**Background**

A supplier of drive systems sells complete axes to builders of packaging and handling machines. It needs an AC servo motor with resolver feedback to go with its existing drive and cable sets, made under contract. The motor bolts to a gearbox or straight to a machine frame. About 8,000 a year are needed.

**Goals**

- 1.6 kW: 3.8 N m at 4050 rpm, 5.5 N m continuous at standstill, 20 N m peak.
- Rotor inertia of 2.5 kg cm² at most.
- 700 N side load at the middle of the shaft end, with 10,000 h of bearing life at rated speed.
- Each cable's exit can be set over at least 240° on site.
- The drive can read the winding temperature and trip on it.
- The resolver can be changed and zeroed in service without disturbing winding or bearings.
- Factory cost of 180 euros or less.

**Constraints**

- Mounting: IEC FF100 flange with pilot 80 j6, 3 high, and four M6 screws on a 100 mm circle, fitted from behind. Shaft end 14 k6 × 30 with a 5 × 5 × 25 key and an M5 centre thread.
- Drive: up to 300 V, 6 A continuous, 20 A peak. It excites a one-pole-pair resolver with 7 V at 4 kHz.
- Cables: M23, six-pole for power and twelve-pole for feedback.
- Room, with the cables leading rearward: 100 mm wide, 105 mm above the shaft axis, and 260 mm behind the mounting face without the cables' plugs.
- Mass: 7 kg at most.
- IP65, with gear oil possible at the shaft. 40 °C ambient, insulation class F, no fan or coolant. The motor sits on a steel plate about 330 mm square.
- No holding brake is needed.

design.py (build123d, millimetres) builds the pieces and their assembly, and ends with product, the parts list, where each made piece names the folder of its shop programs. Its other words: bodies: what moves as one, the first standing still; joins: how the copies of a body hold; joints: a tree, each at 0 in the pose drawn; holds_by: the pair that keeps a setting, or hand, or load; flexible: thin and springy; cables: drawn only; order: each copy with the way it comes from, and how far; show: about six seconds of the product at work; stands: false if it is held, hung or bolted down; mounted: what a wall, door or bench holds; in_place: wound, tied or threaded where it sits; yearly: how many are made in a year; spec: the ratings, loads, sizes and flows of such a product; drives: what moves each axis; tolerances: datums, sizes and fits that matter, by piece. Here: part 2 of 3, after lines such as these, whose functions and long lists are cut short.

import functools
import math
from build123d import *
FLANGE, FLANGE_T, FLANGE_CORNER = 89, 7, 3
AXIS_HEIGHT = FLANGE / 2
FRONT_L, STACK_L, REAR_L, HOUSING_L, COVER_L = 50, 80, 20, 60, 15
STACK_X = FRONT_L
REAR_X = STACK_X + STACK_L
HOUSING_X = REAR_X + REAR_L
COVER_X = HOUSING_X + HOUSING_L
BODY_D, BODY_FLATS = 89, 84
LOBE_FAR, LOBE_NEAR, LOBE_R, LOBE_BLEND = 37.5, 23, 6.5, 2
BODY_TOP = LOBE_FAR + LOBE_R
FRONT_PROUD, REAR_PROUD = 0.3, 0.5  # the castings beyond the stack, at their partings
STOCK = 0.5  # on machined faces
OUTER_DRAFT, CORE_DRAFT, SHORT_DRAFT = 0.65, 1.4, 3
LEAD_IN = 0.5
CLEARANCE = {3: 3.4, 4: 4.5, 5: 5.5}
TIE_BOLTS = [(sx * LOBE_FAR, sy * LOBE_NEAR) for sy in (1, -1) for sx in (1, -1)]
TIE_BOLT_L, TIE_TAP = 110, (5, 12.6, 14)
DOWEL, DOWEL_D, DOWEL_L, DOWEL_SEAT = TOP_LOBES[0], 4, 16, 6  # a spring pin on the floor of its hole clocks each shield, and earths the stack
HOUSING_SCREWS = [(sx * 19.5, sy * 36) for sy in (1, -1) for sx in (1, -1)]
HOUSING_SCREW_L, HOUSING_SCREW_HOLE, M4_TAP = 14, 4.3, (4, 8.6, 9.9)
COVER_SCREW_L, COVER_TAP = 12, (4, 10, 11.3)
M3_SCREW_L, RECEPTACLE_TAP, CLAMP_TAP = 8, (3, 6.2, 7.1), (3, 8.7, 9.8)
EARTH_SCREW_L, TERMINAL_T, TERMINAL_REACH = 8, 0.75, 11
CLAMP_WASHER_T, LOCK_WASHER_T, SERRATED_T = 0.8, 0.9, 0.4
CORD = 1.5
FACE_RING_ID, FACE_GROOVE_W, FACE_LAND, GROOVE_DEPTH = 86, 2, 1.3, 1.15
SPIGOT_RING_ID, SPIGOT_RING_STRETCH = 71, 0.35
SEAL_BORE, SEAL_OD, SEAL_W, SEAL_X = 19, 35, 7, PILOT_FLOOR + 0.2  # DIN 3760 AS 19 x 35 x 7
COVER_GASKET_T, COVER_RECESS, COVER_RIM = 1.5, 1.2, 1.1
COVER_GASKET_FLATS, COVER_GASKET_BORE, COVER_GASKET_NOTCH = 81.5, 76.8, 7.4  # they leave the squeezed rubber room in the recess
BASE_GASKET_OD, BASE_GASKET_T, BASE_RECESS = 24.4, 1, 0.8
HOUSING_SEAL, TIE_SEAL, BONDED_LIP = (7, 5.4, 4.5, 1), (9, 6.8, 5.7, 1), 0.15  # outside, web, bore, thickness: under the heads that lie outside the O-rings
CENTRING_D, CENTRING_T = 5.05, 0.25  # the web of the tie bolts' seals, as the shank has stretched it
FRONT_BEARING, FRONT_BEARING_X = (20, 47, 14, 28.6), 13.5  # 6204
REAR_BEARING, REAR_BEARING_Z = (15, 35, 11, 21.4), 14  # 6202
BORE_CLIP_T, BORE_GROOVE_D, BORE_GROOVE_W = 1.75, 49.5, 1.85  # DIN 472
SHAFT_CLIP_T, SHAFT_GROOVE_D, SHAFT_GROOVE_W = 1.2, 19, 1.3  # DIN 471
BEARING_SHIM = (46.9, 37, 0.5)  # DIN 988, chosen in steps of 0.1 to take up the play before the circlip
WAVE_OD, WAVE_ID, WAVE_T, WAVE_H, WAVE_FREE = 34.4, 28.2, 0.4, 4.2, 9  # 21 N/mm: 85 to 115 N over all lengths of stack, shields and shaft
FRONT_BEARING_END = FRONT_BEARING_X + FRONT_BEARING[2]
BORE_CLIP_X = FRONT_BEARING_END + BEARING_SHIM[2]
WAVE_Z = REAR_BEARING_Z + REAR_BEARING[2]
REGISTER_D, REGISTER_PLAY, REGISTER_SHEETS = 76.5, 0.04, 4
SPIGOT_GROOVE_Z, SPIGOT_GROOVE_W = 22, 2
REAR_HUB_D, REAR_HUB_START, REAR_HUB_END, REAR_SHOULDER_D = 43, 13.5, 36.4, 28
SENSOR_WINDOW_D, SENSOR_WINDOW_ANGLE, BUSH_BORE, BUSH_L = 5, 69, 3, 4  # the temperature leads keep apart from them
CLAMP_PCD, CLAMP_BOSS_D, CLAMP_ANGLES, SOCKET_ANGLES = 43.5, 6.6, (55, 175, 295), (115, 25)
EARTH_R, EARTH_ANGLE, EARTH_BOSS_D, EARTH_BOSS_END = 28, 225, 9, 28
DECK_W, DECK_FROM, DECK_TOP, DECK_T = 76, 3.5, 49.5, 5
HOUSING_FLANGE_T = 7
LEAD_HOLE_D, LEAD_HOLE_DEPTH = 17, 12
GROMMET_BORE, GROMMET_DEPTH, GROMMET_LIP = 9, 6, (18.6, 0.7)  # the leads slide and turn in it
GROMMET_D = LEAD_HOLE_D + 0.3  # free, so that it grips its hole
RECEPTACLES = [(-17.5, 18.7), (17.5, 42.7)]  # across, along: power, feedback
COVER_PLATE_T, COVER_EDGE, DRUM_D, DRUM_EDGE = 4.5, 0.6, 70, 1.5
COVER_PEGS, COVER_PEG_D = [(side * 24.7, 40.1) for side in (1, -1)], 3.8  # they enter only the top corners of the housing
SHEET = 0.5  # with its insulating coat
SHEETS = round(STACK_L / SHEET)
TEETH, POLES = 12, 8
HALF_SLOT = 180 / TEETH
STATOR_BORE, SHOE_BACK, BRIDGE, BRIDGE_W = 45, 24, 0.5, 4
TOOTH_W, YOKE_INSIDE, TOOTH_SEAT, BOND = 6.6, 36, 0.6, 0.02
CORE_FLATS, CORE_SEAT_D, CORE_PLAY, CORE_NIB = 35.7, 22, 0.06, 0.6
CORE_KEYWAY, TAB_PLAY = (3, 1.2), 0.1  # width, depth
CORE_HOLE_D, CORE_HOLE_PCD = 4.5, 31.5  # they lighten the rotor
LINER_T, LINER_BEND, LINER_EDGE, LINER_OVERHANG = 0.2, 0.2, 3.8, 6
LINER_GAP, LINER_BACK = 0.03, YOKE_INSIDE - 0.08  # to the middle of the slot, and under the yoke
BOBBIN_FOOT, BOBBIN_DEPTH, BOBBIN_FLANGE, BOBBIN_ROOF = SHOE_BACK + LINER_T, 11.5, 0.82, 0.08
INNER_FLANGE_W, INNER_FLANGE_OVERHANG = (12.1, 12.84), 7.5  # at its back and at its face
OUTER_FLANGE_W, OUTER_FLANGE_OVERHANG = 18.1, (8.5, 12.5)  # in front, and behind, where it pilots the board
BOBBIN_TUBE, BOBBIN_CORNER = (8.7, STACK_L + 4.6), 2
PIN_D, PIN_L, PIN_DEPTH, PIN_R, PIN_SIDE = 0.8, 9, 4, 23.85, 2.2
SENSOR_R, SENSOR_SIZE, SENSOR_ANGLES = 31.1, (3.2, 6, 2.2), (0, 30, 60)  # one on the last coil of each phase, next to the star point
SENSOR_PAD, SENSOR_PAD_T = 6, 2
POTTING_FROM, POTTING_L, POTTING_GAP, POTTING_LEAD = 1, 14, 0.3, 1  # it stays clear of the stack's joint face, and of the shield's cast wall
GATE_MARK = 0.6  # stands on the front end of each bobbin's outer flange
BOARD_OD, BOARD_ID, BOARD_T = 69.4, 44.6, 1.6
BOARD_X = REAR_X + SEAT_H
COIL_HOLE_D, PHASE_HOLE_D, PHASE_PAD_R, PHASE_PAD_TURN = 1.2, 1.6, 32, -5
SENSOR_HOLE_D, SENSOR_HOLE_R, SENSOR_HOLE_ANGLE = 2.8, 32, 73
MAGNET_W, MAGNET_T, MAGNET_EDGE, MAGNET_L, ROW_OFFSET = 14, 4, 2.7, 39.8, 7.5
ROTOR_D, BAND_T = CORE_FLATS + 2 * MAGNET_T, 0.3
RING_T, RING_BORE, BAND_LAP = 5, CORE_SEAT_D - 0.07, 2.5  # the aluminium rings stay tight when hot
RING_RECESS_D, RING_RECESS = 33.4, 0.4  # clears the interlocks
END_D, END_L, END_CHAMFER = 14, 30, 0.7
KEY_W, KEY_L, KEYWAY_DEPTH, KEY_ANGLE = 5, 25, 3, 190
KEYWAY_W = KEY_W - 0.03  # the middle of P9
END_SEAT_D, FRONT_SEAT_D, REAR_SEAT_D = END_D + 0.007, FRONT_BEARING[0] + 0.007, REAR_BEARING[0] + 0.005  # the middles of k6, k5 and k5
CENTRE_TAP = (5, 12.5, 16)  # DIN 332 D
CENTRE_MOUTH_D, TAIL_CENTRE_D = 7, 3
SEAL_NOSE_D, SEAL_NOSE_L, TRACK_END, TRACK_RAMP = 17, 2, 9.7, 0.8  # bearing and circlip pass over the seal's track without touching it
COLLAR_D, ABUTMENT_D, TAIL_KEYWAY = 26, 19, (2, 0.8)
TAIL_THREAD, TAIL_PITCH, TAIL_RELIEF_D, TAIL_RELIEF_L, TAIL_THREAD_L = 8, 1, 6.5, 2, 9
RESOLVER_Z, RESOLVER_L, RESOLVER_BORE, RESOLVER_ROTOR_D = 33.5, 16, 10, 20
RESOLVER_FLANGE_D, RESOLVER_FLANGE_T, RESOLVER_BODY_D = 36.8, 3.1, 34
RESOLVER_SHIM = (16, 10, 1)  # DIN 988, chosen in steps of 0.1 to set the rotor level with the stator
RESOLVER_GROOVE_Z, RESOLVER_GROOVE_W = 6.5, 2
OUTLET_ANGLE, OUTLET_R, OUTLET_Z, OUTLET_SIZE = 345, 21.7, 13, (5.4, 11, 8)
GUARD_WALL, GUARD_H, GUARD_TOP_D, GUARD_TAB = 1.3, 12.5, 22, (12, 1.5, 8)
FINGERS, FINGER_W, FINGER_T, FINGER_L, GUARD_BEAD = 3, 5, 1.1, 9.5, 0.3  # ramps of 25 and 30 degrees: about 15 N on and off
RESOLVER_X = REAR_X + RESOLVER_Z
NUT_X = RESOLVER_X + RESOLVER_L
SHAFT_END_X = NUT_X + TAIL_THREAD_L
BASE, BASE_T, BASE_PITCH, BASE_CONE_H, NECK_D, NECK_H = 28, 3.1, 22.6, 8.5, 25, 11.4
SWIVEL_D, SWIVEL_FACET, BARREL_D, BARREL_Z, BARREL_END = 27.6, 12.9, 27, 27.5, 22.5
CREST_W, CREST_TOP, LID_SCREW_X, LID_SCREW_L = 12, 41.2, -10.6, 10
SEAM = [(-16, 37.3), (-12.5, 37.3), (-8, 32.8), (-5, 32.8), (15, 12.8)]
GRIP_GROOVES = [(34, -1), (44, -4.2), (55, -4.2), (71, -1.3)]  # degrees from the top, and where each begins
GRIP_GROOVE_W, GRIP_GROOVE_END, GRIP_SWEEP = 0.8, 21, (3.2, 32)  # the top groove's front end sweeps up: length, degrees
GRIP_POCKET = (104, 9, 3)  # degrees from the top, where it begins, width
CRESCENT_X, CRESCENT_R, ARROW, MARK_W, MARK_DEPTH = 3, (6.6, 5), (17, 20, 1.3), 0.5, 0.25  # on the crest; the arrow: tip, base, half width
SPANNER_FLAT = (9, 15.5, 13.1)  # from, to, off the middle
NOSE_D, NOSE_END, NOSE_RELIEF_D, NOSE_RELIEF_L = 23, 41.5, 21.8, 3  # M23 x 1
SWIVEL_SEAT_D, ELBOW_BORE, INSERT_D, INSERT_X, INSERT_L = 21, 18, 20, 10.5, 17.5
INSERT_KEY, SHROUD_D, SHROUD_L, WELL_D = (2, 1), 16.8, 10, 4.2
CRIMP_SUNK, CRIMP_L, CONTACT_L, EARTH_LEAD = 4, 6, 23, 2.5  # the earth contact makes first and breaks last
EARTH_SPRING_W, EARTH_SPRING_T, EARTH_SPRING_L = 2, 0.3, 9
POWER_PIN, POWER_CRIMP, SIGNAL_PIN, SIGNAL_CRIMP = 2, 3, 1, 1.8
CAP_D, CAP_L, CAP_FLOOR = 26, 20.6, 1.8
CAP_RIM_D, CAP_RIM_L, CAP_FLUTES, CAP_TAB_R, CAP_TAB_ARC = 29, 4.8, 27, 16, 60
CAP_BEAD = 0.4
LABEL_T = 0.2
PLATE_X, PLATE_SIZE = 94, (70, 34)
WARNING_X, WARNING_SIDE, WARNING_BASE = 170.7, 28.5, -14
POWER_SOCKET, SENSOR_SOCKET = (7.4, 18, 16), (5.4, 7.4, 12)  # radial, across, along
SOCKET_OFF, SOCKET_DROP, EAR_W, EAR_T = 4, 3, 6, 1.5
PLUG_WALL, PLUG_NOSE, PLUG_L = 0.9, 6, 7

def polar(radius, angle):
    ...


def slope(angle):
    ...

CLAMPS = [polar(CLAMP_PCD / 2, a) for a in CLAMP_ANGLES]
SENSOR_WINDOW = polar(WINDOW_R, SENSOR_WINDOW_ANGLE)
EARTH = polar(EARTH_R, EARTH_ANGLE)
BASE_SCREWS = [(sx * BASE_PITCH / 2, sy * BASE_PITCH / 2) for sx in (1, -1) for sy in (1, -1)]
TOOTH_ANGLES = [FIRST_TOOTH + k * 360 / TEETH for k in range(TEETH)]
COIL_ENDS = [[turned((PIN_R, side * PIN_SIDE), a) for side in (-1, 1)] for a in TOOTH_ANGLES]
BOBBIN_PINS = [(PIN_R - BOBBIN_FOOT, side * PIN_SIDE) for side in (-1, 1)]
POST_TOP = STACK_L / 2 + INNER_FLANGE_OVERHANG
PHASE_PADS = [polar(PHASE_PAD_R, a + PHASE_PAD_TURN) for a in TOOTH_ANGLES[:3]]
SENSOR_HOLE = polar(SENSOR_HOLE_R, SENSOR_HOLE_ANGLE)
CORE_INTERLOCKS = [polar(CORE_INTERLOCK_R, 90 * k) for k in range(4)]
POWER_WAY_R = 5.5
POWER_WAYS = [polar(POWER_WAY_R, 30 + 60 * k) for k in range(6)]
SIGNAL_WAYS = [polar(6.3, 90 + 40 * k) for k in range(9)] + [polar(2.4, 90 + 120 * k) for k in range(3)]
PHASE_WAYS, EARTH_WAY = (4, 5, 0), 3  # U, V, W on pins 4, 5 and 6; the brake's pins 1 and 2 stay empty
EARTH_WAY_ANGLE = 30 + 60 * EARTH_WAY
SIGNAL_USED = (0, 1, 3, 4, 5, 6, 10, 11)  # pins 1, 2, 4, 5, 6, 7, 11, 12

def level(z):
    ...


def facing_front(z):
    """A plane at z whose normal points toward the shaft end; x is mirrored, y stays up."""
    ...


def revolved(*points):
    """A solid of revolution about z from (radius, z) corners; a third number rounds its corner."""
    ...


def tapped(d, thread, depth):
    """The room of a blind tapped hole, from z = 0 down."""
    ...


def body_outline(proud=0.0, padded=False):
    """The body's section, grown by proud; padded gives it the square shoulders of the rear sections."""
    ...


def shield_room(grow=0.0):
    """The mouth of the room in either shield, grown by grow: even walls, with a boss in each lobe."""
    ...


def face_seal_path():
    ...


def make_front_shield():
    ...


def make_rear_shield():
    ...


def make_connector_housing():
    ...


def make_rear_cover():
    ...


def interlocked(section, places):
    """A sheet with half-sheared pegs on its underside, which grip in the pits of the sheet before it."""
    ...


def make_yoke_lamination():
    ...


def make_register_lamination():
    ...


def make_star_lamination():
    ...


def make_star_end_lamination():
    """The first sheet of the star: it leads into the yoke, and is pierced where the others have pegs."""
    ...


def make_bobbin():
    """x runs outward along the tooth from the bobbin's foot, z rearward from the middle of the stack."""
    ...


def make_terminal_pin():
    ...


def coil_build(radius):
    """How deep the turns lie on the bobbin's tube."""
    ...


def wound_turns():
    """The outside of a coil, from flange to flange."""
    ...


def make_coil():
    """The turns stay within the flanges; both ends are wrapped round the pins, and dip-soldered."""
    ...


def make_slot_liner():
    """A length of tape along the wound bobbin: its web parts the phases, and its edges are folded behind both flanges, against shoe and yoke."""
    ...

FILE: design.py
def make_stator_potting():
    """Cast in a cup that copies the front shield's room and sits in the stack's register; z runs rearward from the middle of the stack."""
    wall, middle = BOBBIN_FLANGE + BOBBIN_ROOF, STACK_L / 2
    with BuildPart() as potting:
        mouth = shield_room(-POTTING_GAP - (POTTING_FROM + STOCK) * slope(CORE_DRAFT))
        extrude(facing_front(-middle - POTTING_FROM) * mouth, amount=POTTING_L, taper=CORE_DRAFT)
        Cylinder(BOBBIN_FOOT, 2 * STACK_L, mode=Mode.SUBTRACT)
        chamfer(potting.faces().sort_by(Axis.Z)[0].edges(), POTTING_LEAD)
        # It embeds the bobbins' flanges with their gate marks, the liners and the turns, without the films between them
        with BuildSketch():
            RegularPolygon(BOBBIN_FOOT + wall, TEETH, major_radius=False, rotation=HALF_SLOT)
        extrude(amount=-middle - INNER_FLANGE_OVERHANG, mode=Mode.SUBTRACT)
        with BuildSketch():
            RegularPolygon(LINER_BACK, TEETH, major_radius=False, rotation=HALF_SLOT)
            RegularPolygon(BOBBIN_FOOT + BOBBIN_DEPTH - wall, TEETH, major_radius=False, rotation=HALF_SLOT, mode=Mode.SUBTRACT)
        extrude(amount=-middle - OUTER_FLANGE_OVERHANG[0] - GATE_MARK, mode=Mode.SUBTRACT)
        with BuildSketch(), PolarLocations(YOKE_INSIDE + LINER_BEND, TEETH, HALF_SLOT):
            Rectangle(YOKE_INSIDE - SHOE_BACK, 2 * (LINER_GAP + LINER_T), align=(Align.MAX, Align.CENTER))
        extrude(amount=-middle - LINER_OVERHANG, mode=Mode.SUBTRACT)
        with PolarLocations(BOBBIN_FOOT, TEETH):
            add(wound_turns(), mode=Mode.SUBTRACT)
    return potting.part


def make_temperature_sensor():
    """In its two sleeves; it lies with z = 0 on the end turns, and a lead leaves each end."""
    with BuildPart() as sensor:
        Box(*SENSOR_SIZE, align=(Align.CENTER, Align.CENTER, Align.MIN))
        fillet(sensor.edges().filter_by(Axis.Y), 0.8)
    return sensor.part


def make_sensor_pad():
    """Stuck under the board, which squeezes it by a sixth onto a sensor."""
    with BuildPart() as pad:
        with BuildSketch():
            RectangleRounded(SENSOR_PAD, SENSOR_PAD, 1)
        extrude(amount=SENSOR_PAD_T)
    return pad.part


def make_connection_board():
    with BuildPart() as board:
        with BuildSketch():
            Circle(BOARD_OD / 2)
            Circle(BOARD_ID / 2, mode=Mode.SUBTRACT)
            for places, d in ((sum(COIL_ENDS, []), COIL_HOLE_D), (PHASE_PADS, PHASE_HOLE_D), ([SENSOR_HOLE], SENSOR_HOLE_D)):
                with Locations(*places):
                    Circle(d / 2, mode=Mode.SUBTRACT)
        extrude(amount=BOARD_T)
    return board.part


# Rotor

COLLAR_END, CORE_SEAT_END, TAIL_X = STACK_X - RING_T + RING_RECESS, REAR_X + RING_T + 1, RESOLVER_X - RESOLVER_SHIM[2]
# The shaft's steps as (diameter, end), from the shaft end to the tail; z = 0 at the flange face
SHAFT_STEPS = [
    (END_SEAT_D, 0),
    (SEAL_BORE, TRACK_END),
    (FRONT_SEAT_D, FRONT_BEARING_END),
    (COLLAR_D, COLLAR_END),
    (CORE_SEAT_D, CORE_SEAT_END),
    (ABUTMENT_D, REAR_X + REAR_BEARING_Z),
    (REAR_SEAT_D, TAIL_X),
    (RESOLVER_BORE - 0.02, NUT_X - TAIL_RELIEF_L),
    (TAIL_THREAD, SHAFT_END_X),
]
# Keyways in one line, as (seat, width, depth, from, to): the key's, and two that run out rearward for the tabs of core and resolver
KEYWAYS = [
    (END_D, KEYWAY_W, KEYWAY_DEPTH, -(END_L + KEY_L) / 2, -(END_L - KEY_L) / 2),
    (CORE_SEAT_D, *CORE_KEYWAY, STACK_X - 2, CORE_SEAT_END + 2),
    (RESOLVER_BORE, *TAIL_KEYWAY, RESOLVER_X + 2, NUT_X),
]


def shaft_profile():
    """The shaft's outline as (radius, z), without its grooves: each step has a lead-in on the side that parts come from."""
    (end, _), (track, _), (journal, journal_end), (collar, collar_end), *tail = [(d / 2, z) for d, z in SHAFT_STEPS]
    points = [(end - END_CHAMFER, -END_L), (end, END_CHAMFER - END_L), (end, 0), (SEAL_NOSE_D / 2, 0), (track, SEAL_NOSE_L), (track, TRACK_END),
              (journal, TRACK_END + TRACK_RAMP), (journal, journal_end), (collar, journal_end), (collar, collar_end)]
    for r, z in tail:
        lead = 0.7 if z == SHAFT_END_X else LEAD_IN
        points += [(r, points[-1][1]), (r, z - lead), (r - lead, z)]
    return points


def make_shaft():
    with BuildPart() as shaft:
        add(revolved((0, -END_L), *shaft_profile(), (0, SHAFT_END_X)))
        for d, start, width in ((SHAFT_GROOVE_D, FRONT_BEARING_X - SHAFT_GROOVE_W, SHAFT_GROOVE_W), (TAIL_RELIEF_D, NUT_X - TAIL_RELIEF_L, TAIL_RELIEF_L)):
            with BuildSketch(level(start)):
                Circle(COLLAR_D / 2)
                Circle(d / 2, mode=Mode.SUBTRACT)
            extrude(amount=width, mode=Mode.SUBTRACT)
        with Locations(facing_front(-END_L)):
            add(tapped(*CENTRE_TAP), mode=Mode.SUBTRACT)
        for plane, d in ((facing_front(-END_L), CENTRE_MOUTH_D), (level(SHAFT_END_X), TAIL_CENTRE_D)):
            with Locations(plane):
                Cone(0, d / 2, d / 2 / slope(30), align=(Align.CENTER, Align.CENTER, Align.MAX), mode=Mode.SUBTRACT)
        for seat, width, depth, start, end in KEYWAYS:
            with BuildSketch(Plane.YZ.offset(seat / 2 - depth)), Locations((0, (start + end) / 2)):
                SlotOverall(end - start, width, rotation=90)
            extrude(amount=depth + 1, mode=Mode.SUBTRACT)
    return shaft.part


def key_tab(seat, keyway):
    """The section of a tab that stands in from a bore into the shaft's keyway, on +x."""
    width, depth = keyway
    with BuildSketch() as tab, Locations((seat / 2 - depth + TAB_PLAY, 0)):
        RectangleRounded(2 * depth, width - TAB_PLAY, 0.25, align=(Align.MIN, Align.CENTER))
    return tab.sketch


def core_section():
    with BuildSketch() as section:
        # A flat for each magnet, between nibs that space them
        Circle(math.hypot(CORE_FLATS / 2 + CORE_NIB, MAGNET_W / 2 + 0.1))
        with PolarLocations(CORE_FLATS / 2, POLES):
            Rectangle(MAGNET_T, MAGNET_W + 0.2, align=(Align.MIN, Align.CENTER), mode=Mode.SUBTRACT)
        Circle((CORE_SEAT_D + CORE_PLAY) / 2, mode=Mode.SUBTRACT)
        # The tab stands half the skew off a pole, and the second pack is turned over
        add(key_tab(CORE_SEAT_D, CORE_KEYWAY), rotation=ROW_OFFSET / 2)
        with PolarLocations(CORE_HOLE_PCD / 2, POLES, 180 / POLES):
            Circle(CORE_HOLE_D / 2, mode=Mode.SUBTRACT)
    return section.sketch


def make_rotor_lamination():
    return interlocked(core_section(), CORE_INTERLOCKS)


def make_magnet():
    """Fitted unmagnetised; the banded rotor is then magnetised north and south in turn."""
    with BuildPart() as magnet:
        with BuildSketch():
            with BuildLine():
                Polyline((MAGNET_EDGE, MAGNET_W / 2), (0, MAGNET_W / 2), (0, -MAGNET_W / 2), (MAGNET_EDGE, -MAGNET_W / 2))
                ThreePointArc((MAGNET_EDGE, -MAGNET_W / 2), (MAGNET_T, 0), (MAGNET_EDGE, MAGNET_W / 2))
            make_face()
        extrude(amount=MAGNET_L / 2, both=True)
    return magnet.part


def ring(outside, inside, length, bevel=0.0):
    with BuildPart() as solid:
        with BuildSketch():
            Circle(outside / 2)
            Circle(inside / 2, mode=Mode.SUBTRACT)
        extrude(amount=length)
        if bevel:
            chamfer(solid.edges().filter_by(GeomType.CIRCLE), bevel)
    return solid.part


def make_balance_ring():
    outer, bore, recess = ROTOR_D / 2, RING_BORE / 2, RING_RECESS_D / 2
    face = [(bore, RING_RECESS + LEAD_IN), (bore + LEAD_IN, RING_RECESS), (recess - RING_RECESS, RING_RECESS), (recess, 0), (outer - LEAD_IN, 0), (outer, LEAD_IN)]
    return revolved(*face, *[(r, RING_T - z) for r, z in reversed(face)])


def make_rotor_band():
    return ring(ROTOR_D + 2 * BAND_T, ROTOR_D + 2 * BOND, STACK_L + 2 * BAND_LAP)


# Bearings, seals and what holds them


def ball_track(bore, outside, width, play=0.0):
    with BuildPart() as track:
        with Locations((0, 0, width / 2)):
            Torus((bore + outside) / 4, 0.15 * (outside - bore) + play)
    return track.part


def make_inner_ring(bore, outside, width, land):
    with BuildPart() as inner:
        add(ring(land, bore, width, 0.3))
        add(ball_track(bore, outside, width, 0.01), mode=Mode.SUBTRACT)
    return inner.part


def make_outer_ring(bore, outside, width, land):
    """With the track of the balls and both shields, which lie a little inside the faces."""
    lip, outer, rim = land / 2 + 0.3, outside / 2, outside / 2 - (outside - bore) / 8
    with BuildPart() as race:
        add(revolved((lip, 0.4), (rim, 0.4), (rim, 0), (outer - 0.3, 0), (outer, 0.3), (outer, width - 0.3), (outer - 0.3, width), (rim, width), (rim, width - 0.4), (lip, width - 0.4)))
        add(ball_track(bore, outside, width))
    return race.part


def make_bore_circlip():
    outer, lug, back, hole, gap = BORE_GROOVE_D / 2, 6.4, 4.4, 2.5, 7.3
    reach, across = outer - lug + hole, gap / 2 + hole
    turn = math.asin(across / reach)
    with BuildPart() as clip:
        with BuildSketch() as flat:
            Circle(outer + back)
            with Locations((0, -0.2 * back)):
                Circle(outer - 0.8 * back, mode=Mode.SUBTRACT)
            with Locations(Rot(0, 0, math.degrees(turn)) * Pos(-gap / 4, -outer)):
                Rectangle(2 * hole + gap / 2, 2 * lug)
            mirror(about=Plane.YZ)
            Circle(outer, mode=Mode.INTERSECT)
            Rectangle(gap, 2 * outer, align=(Align.CENTER, Align.MAX), mode=Mode.SUBTRACT)
            fillet(flat.vertices(), 0.2 * back)
            with Locations(*[(side * across, -reach * math.cos(turn)) for side in (-1, 1)]):
                Circle(hole / 2, mode=Mode.SUBTRACT)
        extrude(amount=BORE_CLIP_T)
    return clip.part


def make_shaft_circlip():
    inner, lug, back, hole, gap = SHAFT_GROOVE_D / 2, 4, 2.6, 2, 3.6
    across = (gap + lug) / 2
    with BuildPart() as clip:
        with BuildSketch() as flat:
            with Locations((0, 0.2 * back)):
                Circle(inner + 0.8 * back)
            with Locations((-across, -0.6 * inner), (across, -0.6 * inner)):
                Rectangle(lug, inner + lug, align=(Align.CENTER, Align.MAX))
            Circle(inner + lug, mode=Mode.INTERSECT)
            Circle(inner, mode=Mode.SUBTRACT)
            Rectangle(gap, inner + 2 * lug, align=(Align.CENTER, Align.MAX), mode=Mode.SUBTRACT)
            fillet(flat.vertices(), 0.15 * back)
            down = math.sqrt((inner + lug - hole) ** 2 - across**2)
            with Locations((-across, -down), (across, -down)):
                Circle(hole / 2, mode=Mode.SUBTRACT)
        extrude(amount=SHAFT_CLIP_T)
    return clip.part


def make_wave_washer():
    """Three turns of flat wire with three and a half waves each, crest on crest, as fitted."""
    rise, lap = (WAVE_H - 3 * WAVE_T) / 3 - BOND, WAVE_T + 1.5 * BOND
    turn = rise + lap
    heights = [0, rise] * 3 + [0, rise + turn / 2] + [turn, turn + rise] * 3 + [1.5 * turn] + [2 * turn + rise, 2 * turn] * 3 + [2 * turn + rise]
    wave = [(a + b) / 2 + (a - b) / 2 * math.cos(math.pi * k / 6) for a, b in zip(heights, heights[1:]) for k in range(6)] + heights[-1:]
    rims = [Edge.make_spline([(*polar(d / 2, k * 60 / 7), z) for k, z in enumerate(wave)]) for d in (WAVE_ID, WAVE_OD)]
    with BuildPart() as washer:
        extrude(Face.make_surface_from_curves(*rims), amount=WAVE_T, dir=(0, 0, 1))
    return washer.part


def make_shaft_seal():
    """The dust lip lies at z = 0, toward the bearing; the sprung lip faces jets and gear oil, and grease fills the room between them."""
    shaft, room = SEAL_BORE / 2, (SEAL_OD - SEAL_BORE) / 2
    case = [(0.93, 0), (1, 0.1), (1, 0.9), (0.93, 1), (0.76, 1), (0.72, 0.95), (0.72, 0.28)]
    lip = [(0.3, 0.28), (0.25, 0.42), (0.3, 0.56), (0.3, 0.76), (0.36, 0.8), (0.36, 0.88), (0.3, 0.95), (0.23, 0.95), (0, 0.72), (0.205, 0.28), (0.21, 0.18), (0, 0.1), (0, 0.04), (0.22, 0)]
    with BuildPart() as seal:
        with BuildSketch(Plane.XZ):
            Polygon(*[(shaft + a * room, b * SEAL_W) for a, b in case], *[(shaft + a * SEAL_W, b * SEAL_W) for a, b in lip], align=None)
            with Locations((shaft + 0.34 * SEAL_W, 0.66 * SEAL_W)):
                Circle(0.07 * SEAL_W)
        revolve(axis=Axis.Z)
    return seal.part


def make_spigot_o_ring():
    """Drawn round, midway between the floor of its groove and the bore that squeezes it."""
    with BuildPart() as o_ring:
        Torus((SPIGOT_RING_ID + SPIGOT_RING_STRETCH + CORD) / 2, CORD / 2)
    return o_ring.part


def make_stack_o_ring():
    """As it lies in its groove."""
    path = face_seal_path()
    with BuildPart() as o_ring:
        with BuildSketch(Plane(path @ 0, z_dir=path % 0)):
            Circle(CORD / 2)
        sweep(path=path)
    return o_ring.part


def make_cover_gasket():
    """It passes inside the cover's screws, and its notches and the two pegs locate it."""
    with BuildPart() as gasket:
        with BuildSketch():
            add(body_outline(REAR_PROUD - COVER_RIM - 0.15, padded=True))
            Rectangle(COVER_GASKET_FLATS, 2 * FLANGE, mode=Mode.INTERSECT)
            Circle(COVER_GASKET_BORE / 2, mode=Mode.SUBTRACT)
            with Locations(*[Location((x, y), math.degrees(math.atan2(y, x))) for x, y in TIE_BOLTS]):
                Circle(COVER_GASKET_NOTCH / 2, mode=Mode.SUBTRACT)
                Rectangle(LOBE_R, 2 * LOBE_R, align=(Align.MIN, Align.CENTER), mode=Mode.SUBTRACT)
            with Locations(*COVER_PEGS):
                Circle(COVER_PEG_D / 2 + 0.1, mode=Mode.SUBTRACT)
        extrude(amount=COVER_GASKET_T)
    return gasket.part


def make_receptacle_gasket():
    return ring(BASE_GASKET_OD, GROMMET_LIP[0] + 0.6, BASE_GASKET_T)


# Resolver


def make_resolver_stator():
    body, flange, bore = RESOLVER_BODY_D / 2, RESOLVER_FLANGE_D / 2, RESOLVER_ROTOR_D / 2 + 0.3
    groove_end = RESOLVER_GROOVE_Z + RESOLVER_GROOVE_W
    with BuildPart() as stator:
        add(revolved((bore, 0), (flange - 0.3, 0), (flange, 0.3), (flange, RESOLVER_FLANGE_T), (body, RESOLVER_FLANGE_T), (body, RESOLVER_GROOVE_Z), (body - 0.5, RESOLVER_GROOVE_Z),
                     (body - 0.5, groove_end), (body, groove_end), (body, RESOLVER_L - LEAD_IN), (body - LEAD_IN, RESOLVER_L), (bore, RESOLVER_L)))
        # Socket of its six leads
        with Locations((body - 1, 0, OUTLET_Z - 1)):
            Box(OUTLET_R - body, OUTLET_SIZE[1] - 2, OUTLET_SIZE[2] - 1, align=(Align.MIN, Align.CENTER, Align.MAX))
        with Locations((OUTLET_R, 0, OUTLET_Z)):
            Box(*OUTLET_SIZE, align=(Align.CENTER, Align.CENTER, Align.MAX))
            add(plug_nose(OUTLET_SIZE, PLUG_NOSE + 0.5), mode=Mode.SUBTRACT)
    return stator.part


def make_resolver_rotor():
    with BuildPart() as rotor:
        add(ring(RESOLVER_ROTOR_D, RESOLVER_BORE, RESOLVER_L, 0.3))
        extrude(level(RESOLVER_L / 4) * key_tab(RESOLVER_BORE, TAIL_KEYWAY), amount=RESOLVER_L / 2)
    return rotor.part


def finger_strips():
    """The three strips under the guard's rim in which its fingers lie."""
    with BuildPart() as strips:
        with BuildSketch(facing_front(0)):
            with PolarLocations(RESOLVER_BODY_D / 2, FINGERS):
                Rectangle(6, FINGER_W + FINGER_L * slope(SHORT_DRAFT))
        extrude(amount=FINGER_L, taper=SHORT_DRAFT)
    return strips.part


def make_resolver_guard():
    """z = 0 is the rim that rests on the resolver; the fingers' beads snap into the resolver's groove."""
    body, top, bead = RESOLVER_BODY_D / 2, GUARD_TOP_D / 2, RESOLVER_GROOVE_Z + RESOLVER_GROOVE_W - RESOLVER_L
    root, tip, crest = body + 0.05, body + 0.05 + FINGER_L * slope(1), bead - GUARD_BEAD / slope(30)
    with BuildPart() as guard:
        add(revolved((root, 0), (root + FINGER_T, 0), (tip + FINGER_T, -FINGER_L), (tip, -FINGER_L), (body - GUARD_BEAD, crest - 0.35), (body - GUARD_BEAD, crest),
                     (body + 0.18, bead + 0.18 / slope(30))))
        add(finger_strips(), mode=Mode.INTERSECT)
        add(revolved((0, GUARD_H), (top, GUARD_H), (root + FINGER_T - 0.02, 1), (root + FINGER_T, 0), (body - 1, 0), (top - 0.8, GUARD_H - GUARD_WALL), (0, GUARD_H - GUARD_WALL)))
        with BuildSketch(level(GUARD_H)):
            SlotOverall(*GUARD_TAB[:2])
        extrude(amount=GUARD_TAB[2], taper=1)
    return guard.part


# Receptacles


def along_barrel(x):
    return Plane((x, 0, BARREL_Z), x_dir=(0, 1, 0), z_dir=(1, 0, 0))


def below_seam():
    with BuildPart() as block:
        with BuildSketch(Plane.XZ):
            Polygon(*SEAM, (SEAM[-1][0], 0), (SEAM[0][0], 0), align=None)
        extrude(amount=BASE, both=True)
    return block.part


def make_receptacle_flange():
    with BuildPart() as flange:
        with BuildSketch():
            RectangleRounded(BASE, BASE, (BASE - BASE_PITCH) / 2)
        extrude(amount=BASE_T)
        with BuildPart() as shoulder:
            with BuildSketch(level(BASE_T)) as foot:
                Rectangle(BASE, BASE)
                chamfer(foot.vertices(), 5)
            extrude(amount=BASE_CONE_H - BASE_T, taper=15)
            with Locations(*[(*p, BASE_T) for p in BASE_SCREWS]):
                Cylinder(3.3, 2 * BASE_CONE_H, mode=Mode.SUBTRACT)
        Cylinder(NECK_D / 2, NECK_H, align=(Align.CENTER, Align.CENTER, Align.MIN))
        add(revolved((0, 0), (BASE_GASKET_OD / 2 + 0.6, 0), (BASE_GASKET_OD / 2 + 0.6, BASE_RECESS), (LEAD_HOLE_D / 2, BASE_RECESS), (LEAD_HOLE_D / 2, BASE_T),
                     (SWIVEL_SEAT_D / 2, BASE_T), (SWIVEL_SEAT_D / 2, NECK_H), (0, NECK_H)), mode=Mode.SUBTRACT)
        with Locations(*BASE_SCREWS):
            Hole(1.6)
    return flange.part


def make_receptacle_swivel():
    outer, seat, bore = SWIVEL_D / 2, SWIVEL_SEAT_D / 2 - 0.02, LEAD_HOLE_D / 2
    with BuildPart() as swivel:
        add(revolved((bore, BASE_T + 0.2), (seat, BASE_T + 0.2), (seat, NECK_H), (outer - 0.6, NECK_H), (outer, NECK_H + 0.6), (outer, CREST_TOP), (bore, CREST_TOP)))
        add(below_seam(), mode=Mode.INTERSECT)
        with BuildSketch(along_barrel(-bore + 2)):
            Circle(ELBOW_BORE / 2)
        extrude(amount=BASE, mode=Mode.SUBTRACT)
        # Both cheeks are flattened above a sloping step
        with BuildSketch(Plane.YZ):
            Polygon((outer + 0.2, NECK_H + 6), (outer + 0.2, CREST_TOP), (outer - 0.9, CREST_TOP), (outer - 0.9, NECK_H + 11), align=None)
            mirror(about=Plane.YZ)
        extrude(amount=BASE, both=True, mode=Mode.SUBTRACT)
        # Facets let the flange's screws pass
        with PolarLocations(SWIVEL_FACET, 4, 45):
            Box(2, SWIVEL_D, 2 * CREST_TOP, align=(Align.MIN, Align.CENTER, Align.MIN), mode=Mode.SUBTRACT)
        with Locations((LID_SCREW_X, 0, CREST_TOP)):
            Hole(1.5, LID_SCREW_L + 1.5)
    return swivel.part

def make_receptacle_barrel():
    radius, nose = BARREL_D / 2, -SWIVEL_D / 2 - 0.3
    with BuildPart() as barrel:
        with BuildSketch(along_barrel(nose)):
            Circle(radius)
            with Locations((0, CREST_TOP - BARREL_Z)):
                RectangleRounded(CREST_W, radius / 2, 0.6, align=(Align.CENTER, Align.MAX))
        extrude(amount=BARREL_END - nose)
        chamfer(barrel.faces().sort_by(Axis.X)[-1].edges(), 0.4)
        with BuildSketch():
            Circle(-nose)
            Rectangle(BASE, -2 * nose, align=(Align.MIN, Align.CENTER))
        extrude(amount=2 * CREST_TOP, mode=Mode.INTERSECT)
        add(below_seam(), mode=Mode.SUBTRACT)
        for angle, start, width in [(*groove, GRIP_GROOVE_W) for groove in GRIP_GROOVES] + [GRIP_POCKET]:
            for side in (1, -1):
                y, z = polar(radius - 0.4, 90 - side * angle)
                with BuildSketch(Plane((start, y, BARREL_Z + z), x_dir=(1, 0, 0), z_dir=(0, y, z))):
                    Rectangle(GRIP_GROOVE_END - start, width, align=(Align.MIN, Align.CENTER))
                    if angle == GRIP_GROOVES[0][0]:
                        Circle(width / 2)
                        Rectangle(GRIP_SWEEP[0], width, rotation=side * GRIP_SWEEP[1], align=(Align.MAX, Align.CENTER))
                extrude(amount=0.6, mode=Mode.SUBTRACT)
        # Crescent and mating arrow on the crest
        with BuildSketch(level(CREST_TOP)):
            with Locations((CRESCENT_X, 0)):
                for r in CRESCENT_R:
                    Circle(r)
                    Circle(r - MARK_W, mode=Mode.SUBTRACT)
                Rectangle(BASE, BASE, align=(Align.MIN, Align.CENTER), mode=Mode.SUBTRACT)
            Polygon((ARROW[0], 0), (ARROW[1], -ARROW[2]), (ARROW[1], ARROW[2]), align=None)
        extrude(amount=-MARK_DEPTH, mode=Mode.SUBTRACT)
        with Locations(*[((SPANNER_FLAT[0] + SPANNER_FLAT[1]) / 2, side * (SPANNER_FLAT[2] + 1), BARREL_Z) for side in (1, -1)]):
            Box(SPANNER_FLAT[1] - SPANNER_FLAT[0], 2, radius, mode=Mode.SUBTRACT)
        for start, d in ((BARREL_END, NOSE_RELIEF_D), (BARREL_END + NOSE_RELIEF_L, NOSE_D)):
            with BuildSketch(along_barrel(start)):
                Circle(d / 2)
            extrude(amount=NOSE_END - start)
        chamfer(barrel.faces().sort_by(Axis.X)[-1].edges(), LEAD_IN)
        # The bore has a shoulder for the insert, and a key for insert and plug
        with BuildSketch(along_barrel(2 - LEAD_HOLE_D / 2)):
            Circle(ELBOW_BORE / 2)
        extrude(amount=2 * NOSE_END, mode=Mode.SUBTRACT)
        with BuildSketch(along_barrel(INSERT_X)):
            Circle(INSERT_D / 2)
            with Locations((0, INSERT_D / 2)):
                Rectangle(INSERT_KEY[0], 2 * INSERT_KEY[1], mode=Mode.SUBTRACT)
        extrude(amount=NOSE_END, mode=Mode.SUBTRACT)
        with Locations((LID_SCREW_X, 0, CREST_TOP)):
            CounterSinkHole(1.6, 2.9, LID_SCREW_L, counter_sink_angle=90)
    return barrel.part


def make_lead_grommet():
    """z = 0 is the lip that rests on the deck."""
    bore, hole, (lip, lip_t) = GROMMET_BORE / 2, GROMMET_D / 2, GROMMET_LIP
    return revolved((bore + 2, -GROMMET_DEPTH), (hole - 1, -GROMMET_DEPTH), (hole, 1 - GROMMET_DEPTH), (hole, 0), (lip / 2, 0), (lip / 2, lip_t), (bore, lip_t, 1),
                    (bore, 2 - GROMMET_DEPTH))


def make_sensor_bush():
    """z = 0 is the lip that rests on the rear shield's wall."""
    bore, hole = BUSH_BORE / 2, SENSOR_WINDOW_D / 2 + 0.15
    return revolved((bore, -BUSH_L), (hole - 0.4, -BUSH_L), (hole, 0.6 - BUSH_L), (hole, 0), (hole + 0.3, 0), (hole + 0.3, 1), (bore, 1, 0.5))


def insert_body(ways, pin, crimp):
    """Built along z from its rear face; each crimp barrel lies sunk in a stepped way of its own."""
    with BuildPart() as insert:
        Cylinder(INSERT_D / 2, INSERT_L, align=(Align.CENTER, Align.CENTER, Align.MIN))
        chamfer(insert.edges().filter_by(GeomType.CIRCLE), LEAD_IN)
        with Locations((0, INSERT_D / 2)):
            Box(INSERT_KEY[0] + 0.1, 2 * INSERT_KEY[1] + 0.1, 2 * INSERT_L, mode=Mode.SUBTRACT)
        with Locations(facing_front(0)):
            with Locations(*[(-x, y) for x, y in ways]):
                CounterBoreHole(pin / 2, crimp / 2, CRIMP_SUNK + CRIMP_L)
    return insert.part


def make_feedback_insert():
    return insert_body(SIGNAL_WAYS, SIGNAL_PIN, SIGNAL_CRIMP)


def make_power_insert():
    """Each pin stands in a well, and a slot lets the earth spring out to the shell."""
    with BuildPart() as insert:
        add(insert_body(POWER_WAYS, POWER_PIN, POWER_CRIMP))
        with BuildSketch(level(INSERT_L)):
            Circle(SHROUD_D / 2)
            with Locations(*POWER_WAYS):
                Circle(WELL_D / 2, mode=Mode.SUBTRACT)
        extrude(amount=SHROUD_L)
        with Locations(level(CRIMP_SUNK)), PolarLocations(POWER_WAY_R + 1.1, 1, EARTH_WAY_ANGLE):
            Box(INSERT_D / 2, EARTH_SPRING_W, EARTH_SPRING_L, align=(Align.MIN, Align.CENTER, Align.MIN), mode=Mode.SUBTRACT)
    return insert.part


def make_earth_spring():
    """Its foot lies on the earth contact's crimp, at z = 0, and its bow presses on the barrel's bore; x is the radius."""
    foot, bow = POWER_WAY_R + POWER_CRIMP / 2, INSERT_D / 2 + 0.15 - EARTH_SPRING_T
    inside = [(foot, 0), (foot, 2), (bow, EARTH_SPRING_L - 2), (bow - 0.7, EARTH_SPRING_L)]
    with BuildPart() as spring:
        with BuildSketch(Plane.XZ):
            Polygon(*inside, *[(r + EARTH_SPRING_T, z) for r, z in reversed(inside)], align=None)
        extrude(amount=EARTH_SPRING_W / 2, both=True)
    return spring.part


def make_contact(pin, crimp, length):
    return revolved((0, 0), (crimp / 2, 0), (crimp / 2, CRIMP_L), (pin / 2, CRIMP_L), (pin / 2, length - pin / 2), (pin / 4, length), (0, length))


def make_protective_cap():
    """z = 0 is the floor that rests on the receptacle's nose; the bead at the mouth snaps behind its thread."""
    mouth, rim, bore, bead = CAP_FLOOR - CAP_L, CAP_FLOOR - CAP_RIM_L, NOSE_D / 2 + 0.03, BARREL_END + NOSE_RELIEF_L - NOSE_END
    with BuildPart() as cap:
        with BuildSketch(level(rim)) as knurl:
            Circle(CAP_RIM_D / 2)
            with PolarLocations(CAP_RIM_D / 2 + 0.15, CAP_FLUTES, 90 + CAP_TAB_ARC / 2, 360 - CAP_TAB_ARC, endpoint=True):
                Circle(0.65, mode=Mode.SUBTRACT)
            Polygon((6, CAP_D / 2 - 0.5), (2.8, CAP_TAB_R), (-2.8, CAP_TAB_R), (-6, CAP_D / 2 - 0.5), align=None)
        extrude(amount=CAP_RIM_L, taper=1)
        with BuildSketch(facing_front(rim)):
            Circle(CAP_D / 2 + 0.1)
        extrude(amount=rim - mouth, taper=0.6)
        add(revolved((0, 0), (bore, 0, LEAD_IN), (bore + 0.17, bead + 0.1), (bore - CAP_BEAD, bead - 0.45), (bore - CAP_BEAD, bead - 1), (bore + 0.3, mouth), (0, mouth)), mode=Mode.SUBTRACT)
    return cap.part


# Small parts


def make_rating_plate():
    with BuildPart() as plate:
        with BuildSketch():
            RectangleRounded(*PLATE_SIZE, 1.5)
        extrude(amount=LABEL_T)
    return plate.part


def make_warning_label():
    with BuildPart() as label:
        with BuildSketch() as triangle:
            Polygon((-WARNING_SIDE / 2, 0), (WARNING_SIDE / 2, 0), (0, WARNING_SIDE * slope(60) / 2), align=None)
            fillet(triangle.vertices(), 1.5)
        extrude(amount=LABEL_T)
    return label.part


def make_key():
    with BuildPart() as key:
        with BuildSketch():
            SlotOverall(KEY_L, KEY_W)
        extrude(amount=KEY_W)
        chamfer(key.faces().filter_by(Axis.Z).edges(), 0.3)
    return key.part


def make_spring_pin():
    """ISO 8752, as its hole has closed it; free, it is 4.4 to 4.6 across."""
    wall, taper, slot = 0.8, 0.75, 0.48
    with BuildPart() as pin:
        with Locations((0, 0, -DOWEL_L / 2)):
            Cylinder(DOWEL_D / 2, DOWEL_L)
            chamfer(pin.edges().filter_by(GeomType.CIRCLE), taper, wall / 2)
            Cylinder(DOWEL_D / 2 - wall, DOWEL_L, mode=Mode.SUBTRACT)
            Box(slot, DOWEL_D, DOWEL_L, align=(Align.CENTER, Align.MAX, Align.CENTER), mode=Mode.SUBTRACT)
    return pin.part


def make_bonded_seal_ring(outside, web, bore, thick):
    return ring(outside, web, thick)


def make_bonded_seal_lip(outside, web, bore, thick):
    """As it is free: it stands proud of both faces of its ring."""
    inner, outer = bore / 2, web / 2 - 0.01
    near, far = inner + (outer - inner) / 4, (inner + outer) / 2
    return revolved((inner, 0.3 * thick), (near, -BONDED_LIP), (far, -BONDED_LIP), (outer, 0), (outer, thick), (far, thick + BONDED_LIP), (near, thick + BONDED_LIP), (inner, 0.7 * thick))


def make_tie_bolt_seal_lip():
    """A thin web inside the lip centres the seal on the bolt's shank."""
    _, web, _, thick = TIE_SEAL
    with BuildPart() as lip:
        add(make_bonded_seal_lip(*TIE_SEAL))
        with Locations(level((thick - CENTRING_T) / 2)):
            add(ring(web - 2 * CENTRING_T, CENTRING_D, CENTRING_T))
    return lip.part


def shank(d, length):
    return [(0, -length), (0.38 * d, -length), (d / 2, 0.12 * d - length)]


def make_cap_screw(d, length):
    """ISO 4762."""
    head, key = {4: (7, 3), 5: (8.5, 4)}[d]
    with BuildPart() as screw:
        add(revolved(*shank(d, length), (d / 2, 0), (head / 2, 0), (head / 2, 0.9 * d), (head / 2 - 0.08 * d, d), (0, d)))
        with BuildSketch(level(d)):
            RegularPolygon(key / 2, 6, major_radius=False)
        extrude(amount=-0.55 * d, mode=Mode.SUBTRACT)
    return screw.part


def make_pan_screw(d, length):
    """ISO 7045."""
    head, high = {3: (5.6, 2.4), 4: (8, 3.1)}[d]
    with BuildPart() as screw:
        add(revolved(*shank(d, length), (d / 2, 0), (head / 2, 0), (head / 2, high), (0, high)))
        fillet(screw.faces().sort_by(Axis.Z)[-1].edges(), 0.55 * high)
        with BuildSketch(level(high)):
            Rectangle(0.9 * d, 0.22 * d)
            Rectangle(0.22 * d, 0.9 * d)
        extrude(amount=-0.6 * high, mode=Mode.SUBTRACT)
    return screw.part


def make_cover_screw():
    """ISO 10642 M4."""
    with BuildPart() as screw:
        add(revolved(*shank(4, COVER_SCREW_L), (2, -2.48), (4.48, 0), (0, 0)))
        with BuildSketch():
            RegularPolygon(1.25, 6, major_radius=False)
        extrude(amount=-1.76, mode=Mode.SUBTRACT)
    return screw.part


def make_lid_screw():
    """ISO 14581 M3, hexalobular socket T10."""
    with BuildPart() as screw:
        add(revolved(*shank(3, LID_SCREW_L), (1.5, -1.25), (2.75, 0), (0, 0)))
        with BuildSketch():
            Circle(1.4)
            with PolarLocations(1.5, 6):
                Circle(0.5, mode=Mode.SUBTRACT)
        extrude(amount=-1, mode=Mode.SUBTRACT)
    return screw.part


def make_resolver_nut():
    """ISO 4032 M8 x 1."""
    bore, flat, high = TAIL_THREAD / 2, 6.5, 6.8
    with BuildPart() as nut:
        with BuildSketch():
            RegularPolygon(flat, 6, major_radius=False)
        extrude(amount=high)
        add(revolved((bore, 0), (flat - 0.1, 0), (flat + 1.3, 1), (flat + 1.3, high - 1), (flat - 0.1, high), (bore, high)), mode=Mode.INTERSECT)
    return nut.part


def make_clamp_washer():
    return ring(9, 3.2, CLAMP_WASHER_T)


def make_serrated_washer():
    """DIN 6798 A, pressed flat."""
    with BuildPart() as washer:
        add(ring(6, 3.2, SERRATED_T))
        with PolarLocations(3, 9):
            Box(1.4, 0.3, 4 * SERRATED_T, mode=Mode.SUBTRACT)
    return washer.part


def make_lock_washer():
    with BuildPart() as washer:
        add(ring(7.6, 4.1, LOCK_WASHER_T))
        Box(8, 0.6, 4, align=(Align.MIN, Align.CENTER, Align.CENTER), mode=Mode.SUBTRACT)
    return washer.part


def make_earth_terminal():
    with BuildPart() as terminal:
        with BuildSketch():
            Circle(4)
            Rectangle(7, 2.8, align=(Align.MIN, Align.CENTER))
            Circle(2.15, mode=Mode.SUBTRACT)
        extrude(amount=TERMINAL_T)
        with BuildSketch(Plane.YZ.offset(TERMINAL_REACH)):
            with Locations((0, 1.65)):
                Circle(1.65)
                Circle(1.65 - TERMINAL_T + 0.1, mode=Mode.SUBTRACT)
        extrude(amount=-4.8)
    return terminal.part


def plug_nose(size, length):
    """What enters a socket, from its mouth at z = 0 down; one cut corner keys it."""
    with BuildPart() as nose:
        with BuildSketch() as section:
            Rectangle(size[0] - 2 * PLUG_WALL, size[1] - 2 * PLUG_WALL)
            chamfer(section.vertices().group_by(Axis.Y)[-1].sort_by(Axis.X)[0], 1.2)
        extrude(amount=-length)
    return nose.part


def socket_mouth(size):
    """From the screw in a socket's ear to the middle of its mouth."""
    return Pos(SOCKET_OFF + size[0] / 2, 0, size[2] - SOCKET_DROP)


def make_socket(size):
    """Its ear lies on z = 0."""
    with BuildPart() as socket:
        with BuildSketch():
            Circle(EAR_W / 2)
            Rectangle(SOCKET_OFF + 0.5, EAR_W, align=(Align.MIN, Align.CENTER))
            Circle(CLEARANCE[3] / 2, mode=Mode.SUBTRACT)
        extrude(amount=EAR_T)
        with Locations(socket_mouth(size)):
            Box(*size, align=(Align.CENTER, Align.CENTER, Align.MAX))
            add(plug_nose(size, PLUG_NOSE + 0.5), mode=Mode.SUBTRACT)
    return socket.part


def make_plug(size):
    with BuildPart() as plug:
        Box(*size[:2], PLUG_L, align=(Align.CENTER, Align.CENTER, Align.MIN))
        add(plug_nose(size, PLUG_NOSE))
    return plug.part


# Places


def station(x, turn=0.0):
    """On the motor's axis, x behind the flange face."""
    return Location(Plane((x, 0, AXIS_HEIGHT), x_dir=(0, 1, 0), z_dir=(1, 0, 0))) * Rot(0, 0, turn)


OVER = Rot(180, 0, 0)
MIDDLE = SHEETS // 2
ON_DECK = [Pos(HOUSING_X + z, x, AXIS_HEIGHT + DECK_TOP) for x, z in RECEPTACLES]
SHEET_PLACES = [station(STACK_X + k * SHEET) for k in range(SHEETS)]
POLE_PLACES = [station(STACK_X + STACK_L / 2, a) for a in TOOTH_ANGLES]
BOBBIN_PLACES = [place * Pos(BOBBIN_FOOT, 0) for place in POLE_PLACES]
SENSOR_PLACES = [station(STACK_X + STACK_L / 2, a) * Pos(SENSOR_R, 0, BOBBIN_TUBE[1] / 2 + coil_build(SENSOR_R)) * Rot(0, -HALF_SLOT, 0) for a in SENSOR_ANGLES]
ROW_ANGLES = [KEY_ANGLE - ROW_OFFSET / 2, KEY_ANGLE + ROW_OFFSET / 2]
PACK_PLACES = [station(STACK_X, ROW_ANGLES[0]), station(REAR_X, ROW_ANGLES[1]) * OVER]
MAGNETS = [(STACK_X + STACK_L * (row + 0.5) / 2, ROW_ANGLES[row] + k * 360 / POLES) for row in (0, 1) for k in range(POLES)]
EARTH_PLACE = station(REAR_X + EARTH_BOSS_END) * Pos(*EARTH) * Rot(0, 0, EARTH_ANGLE - 90)
TIE_SEATS = [station(HOUSING_X) * Pos(*p) for p in TIE_BOLTS]
HOUSING_SEATS = [station(HOUSING_X + HOUSING_FLANGE_T) * Pos(*p) for p in HOUSING_SCREWS]
RESOLVER_PLACE = station(RESOLVER_X, OUTLET_ANGLE)
CLAMP_X = RESOLVER_X + RESOLVER_FLANGE_T
SOCKET_PLACES = [station(REAR_X + REAR_HUB_END, a) * Pos(CLAMP_PCD / 2, 0) for a in SOCKET_ANGLES]
POWER_PLUG, SENSOR_PLUG = [place * socket_mouth(size) for place, size in zip(SOCKET_PLACES, (POWER_SOCKET, SENSOR_SOCKET))]
RESOLVER_PLUG = RESOLVER_PLACE * Pos(OUTLET_R, 0, OUTLET_Z)
INSERT_PLACES = [place * Location(along_barrel(INSERT_X)) for place in ON_DECK]
POWER_CONTACTS = [INSERT_PLACES[0] * Pos(*POWER_WAYS[k], CRIMP_SUNK) for k in (*PHASE_WAYS, EARTH_WAY)]
SIGNAL_CONTACTS = [INSERT_PLACES[1] * Pos(*SIGNAL_WAYS[k], CRIMP_SUNK) for k in SIGNAL_USED]
WARNING_PLACE = Pos(COVER_X + STOCK, -BODY_FLATS / 2 - REAR_PROUD, AXIS_HEIGHT + WARNING_BASE) * Rot(0, 0, -OUTER_DRAFT) * Pos(WARNING_X - COVER_X - STOCK, 0) * Rot(90, 0, 0)

if __name__ == "__main__":
    yoke, register, star, core = make_yoke_lamination(), make_register_lamination(), make_star_lamination(), make_rotor_lamination()
    bobbin, terminal_pin, coil, liner, sensor, pad = make_bobbin(), make_terminal_pin(), make_coil(), make_slot_liner(), make_temperature_sensor(), make_sensor_pad()
    magnet, balance_ring, spring_pin, face_ring = make_magnet(), make_balance_ring(), make_spring_pin(), make_stack_o_ring()
    tie_bolt, housing_screw, cover_screw = make_cap_screw(5, TIE_BOLT_L), make_cap_screw(4, HOUSING_SCREW_L), make_cover_screw()
    m3_screw, lid_screw, clamp_washer, serrated_washer = make_pan_screw(3, M3_SCREW_L), make_lid_screw(), make_clamp_washer(), make_serrated_washer()
    gasket, flange, swivel, barrel, cap = make_receptacle_gasket(), make_receptacle_flange(), make_receptacle_swivel(), make_receptacle_barrel(), make_protective_cap()
    grommet, seal_ring, seal_lip = make_lead_grommet(), make_bonded_seal_ring(*HOUSING_SEAL), make_bonded_seal_lip(*HOUSING_SEAL)
    tie_ring, tie_lip = make_bonded_seal_ring(*TIE_SEAL), make_tie_bolt_seal_lip()
    power_contact, signal_contact = make_contact(POWER_PIN, POWER_CRIMP, CONTACT_L), make_contact(SIGNAL_PIN, SIGNAL_CRIMP, CONTACT_L)
    assembly = Compound(children=[
        station(0) * make_front_shield(),  # Front shield-1
        *[place * register for place in SHEET_PLACES[:REGISTER_SHEETS] + SHEET_PLACES[-REGISTER_SHEETS:]],  # Register lamination
        *[place * yoke for place in SHEET_PLACES[REGISTER_SHEETS:-REGISTER_SHEETS]],  # Yoke lamination
        SHEET_PLACES[0] * make_star_end_lamination(),  # Star end lamination-1
        *[place * star for place in SHEET_PLACES[1:]],  # Star lamination
        *[place * bobbin for place in BOBBIN_PLACES],  # Bobbin
        *[place * Pos(*p, POST_TOP - PIN_DEPTH) * terminal_pin for place in BOBBIN_PLACES for p in BOBBIN_PINS],  # Terminal pin
        *[place * coil for place in BOBBIN_PLACES],  # Stator coil
        *[place * side * liner for place in POLE_PLACES for side in (Location(), OVER)],  # Slot liner
        station(STACK_X + STACK_L / 2) * make_stator_potting(),  # Stator potting-1
        SENSOR_PLACES[1] * sensor,  # KTY sensor-1
        *[place * sensor for place in SENSOR_PLACES[::2]],  # PTC thermistor
        *[station(BOARD_X - SENSOR_PAD_T, a) * Pos(SENSOR_R, 0) * pad for a in SENSOR_ANGLES],  # Sensor pad
        station(BOARD_X) * make_connection_board(),  # Connection board-1
        station(REAR_X) * make_rear_shield(),  # Rear shield-1
        station(HOUSING_X) * Pos(*SENSOR_WINDOW) * make_sensor_bush(),  # Sensor lead bush-1
        *[station(x) * Pos(*DOWEL) * spring_pin for x in (STACK_X - DOWEL_SEAT + DOWEL_L, REAR_X + DOWEL_SEAT)],  # Spring pin
        *[station(x) * face_ring for x in (STACK_X - GROOVE_DEPTH / 2, REAR_X + GROOVE_DEPTH / 2)],  # Stack O-ring
        *[place * tie_ring for place in TIE_SEATS],  # Tie bolt seal ring
        *[place * tie_lip for place in TIE_SEATS],  # Tie bolt seal lip
        *[place * Pos(0, 0, TIE_SEAL[3]) * tie_bolt for place in TIE_SEATS],  # Tie bolt, thread lock
        station(0, KEY_ANGLE) * make_shaft(),  # Shaft-1
        station(-END_L / 2, KEY_ANGLE) * Pos(END_D / 2 - KEYWAY_DEPTH, 0) * Rot(0, 90, 0) * make_key(),  # Key-1
        *[place * Pos(0, 0, k * SHEET) * core for place in PACK_PLACES for k in range(MIDDLE)],  # Rotor lamination
        *[station(x, a) * Pos(CORE_FLATS / 2, 0) * magnet for x, a in MAGNETS],  # Rotor magnet
        *[station(x) * balance_ring for x in (STACK_X - RING_T, REAR_X)],  # Balance ring
        station(STACK_X - BAND_LAP) * make_rotor_band(),  # Rotor band-1
        station(FRONT_BEARING_X) * make_inner_ring(*FRONT_BEARING),  # Front bearing inner ring-1
        station(FRONT_BEARING_X) * make_outer_ring(*FRONT_BEARING),  # Front bearing outer ring-1
        station(REAR_X + REAR_BEARING_Z) * make_inner_ring(*REAR_BEARING),  # Rear bearing inner ring-1
        station(REAR_X + REAR_BEARING_Z) * make_outer_ring(*REAR_BEARING),  # Rear bearing outer ring-1
        station(FRONT_BEARING_END) * ring(*BEARING_SHIM),  # Bearing shim-1
        station(BORE_CLIP_X) * make_bore_circlip(),  # Bore circlip-1
        station(FRONT_BEARING_X - SHAFT_CLIP_T) * make_shaft_circlip(),  # Shaft circlip-1
        station(REAR_X + WAVE_Z) * make_wave_washer(),  # Wave washer-1
        station(SEAL_X + SEAL_W) * OVER * make_shaft_seal(),  # Shaft seal-1
        station(TAIL_X) * ring(*RESOLVER_SHIM),  # Resolver shim-1
        station(RESOLVER_X, KEY_ANGLE) * make_resolver_rotor(),  # Resolver rotor-1
        station(NUT_X) * make_resolver_nut(),  # Resolver nut, thread lock-1
        RESOLVER_PLACE * make_resolver_stator(),  # Resolver stator-1
        *[station(CLAMP_X) * Pos(*p) * clamp_washer for p in CLAMPS],  # Clamp washer
        *[station(CLAMP_X + CLAMP_WASHER_T) * Pos(*p) * m3_screw for p in CLAMPS],  # Clamp screw, thread lock
        station(NUT_X, OUTLET_ANGLE) * make_resolver_guard(),  # Resolver guard-1
        EARTH_PLACE * make_earth_terminal(),  # Earth terminal-1
        EARTH_PLACE * Pos(0, 0, TERMINAL_T) * make_lock_washer(),  # Earth lock washer-1
        EARTH_PLACE * Pos(0, 0, TERMINAL_T + LOCK_WASHER_T) * make_pan_screw(4, EARTH_SCREW_L),  # Earth screw-1
        SOCKET_PLACES[0] * make_socket(POWER_SOCKET),  # Power socket-1
        SOCKET_PLACES[1] * make_socket(SENSOR_SOCKET),  # Sensor socket-1
        *[place * Pos(0, 0, EAR_T) * m3_screw for place in SOCKET_PLACES],  # Socket screw, thread lock
        POWER_PLUG * make_plug(POWER_SOCKET),  # Power plug-1
        SENSOR_PLUG * make_plug(SENSOR_SOCKET),  # Sensor plug-1
        RESOLVER_PLUG * make_plug(OUTLET_SIZE),  # Resolver plug-1
        station(REAR_X + SPIGOT_GROOVE_Z + SPIGOT_GROOVE_W / 2) * make_spigot_o_ring(),  # Spigot O-ring-1
        station(HOUSING_X) * make_connector_housing(),  # Connector housing-1
        *[place * seal_ring for place in HOUSING_SEATS],  # Bonded seal ring
        *[place * seal_lip for place in HOUSING_SEATS],  # Bonded seal lip
        *[place * Pos(0, 0, HOUSING_SEAL[3]) * housing_screw for place in HOUSING_SEATS],  # Housing screw, thread lock
        station(COVER_X + (COVER_RECESS - COVER_GASKET_T) / 2) * make_cover_gasket(),  # Cover gasket-1
        station(COVER_X) * make_rear_cover(),  # Rear cover-1
        *[station(COVER_X + COVER_PLATE_T - 0.12) * Pos(*p) * cover_screw for p in TIE_BOLTS],  # Cover screw, thread lock
        *[place * Pos(0, 0, (BASE_RECESS - BASE_GASKET_T) / 2) * gasket for place in ON_DECK],  # Receptacle gasket
        *[place * grommet for place in ON_DECK],  # Lead grommet
        *[place * flange for place in ON_DECK],  # Receptacle flange
        *[place * swivel for place in ON_DECK],  # Receptacle swivel
        *[place * barrel for place in ON_DECK],  # Receptacle barrel
        *[place * Pos(*p, BASE_T) * serrated_washer for place in ON_DECK for p in BASE_SCREWS],  # Serrated washer
        *[place * Pos(*p, BASE_T + SERRATED_T) * m3_screw for place in ON_DECK for p in BASE_SCREWS],  # Receptacle screw, thread lock
        *[place * Pos(LID_SCREW_X, 0, CREST_TOP - 0.15) * lid_screw for place in ON_DECK],  # Barrel screw
        INSERT_PLACES[0] * make_power_insert(),  # Power insert-1
        INSERT_PLACES[0] * Pos(0, 0, CRIMP_SUNK) * Rot(0, 0, EARTH_WAY_ANGLE) * make_earth_spring(),  # Earth spring-1
        INSERT_PLACES[1] * make_feedback_insert(),  # Feedback insert-1
        *[place * power_contact for place in POWER_CONTACTS[:3]],  # Power contact
        POWER_CONTACTS[3] * make_contact(POWER_PIN, POWER_CRIMP, CONTACT_L + EARTH_LEAD),  # Earth contact-1
        *[place * signal_contact for place in SIGNAL_CONTACTS],  # Signal contact
        *[place * Location(along_barrel(NOSE_END)) * cap for place in ON_DECK],  # Protective cap
        Pos(PLATE_X, 0, AXIS_HEIGHT + BODY_TOP) * make_rating_plate(),  # Rating plate-1
        WARNING_PLACE * make_warning_label(),  # Warning label-1
    ])


# Wiring

UP, BACK, AHEAD = (0, 0, 1), (1, 0, 0), (-1, 0, 0)


def spot(place, point=(0, 0, 0)):
    return tuple((place * Pos(*point)).position)


def way(place, direction):
    return tuple((place * Pos(*direction)).position - place.position)


def inside(x, across, up):
    return (x, across, AXIS_HEIGHT + up)
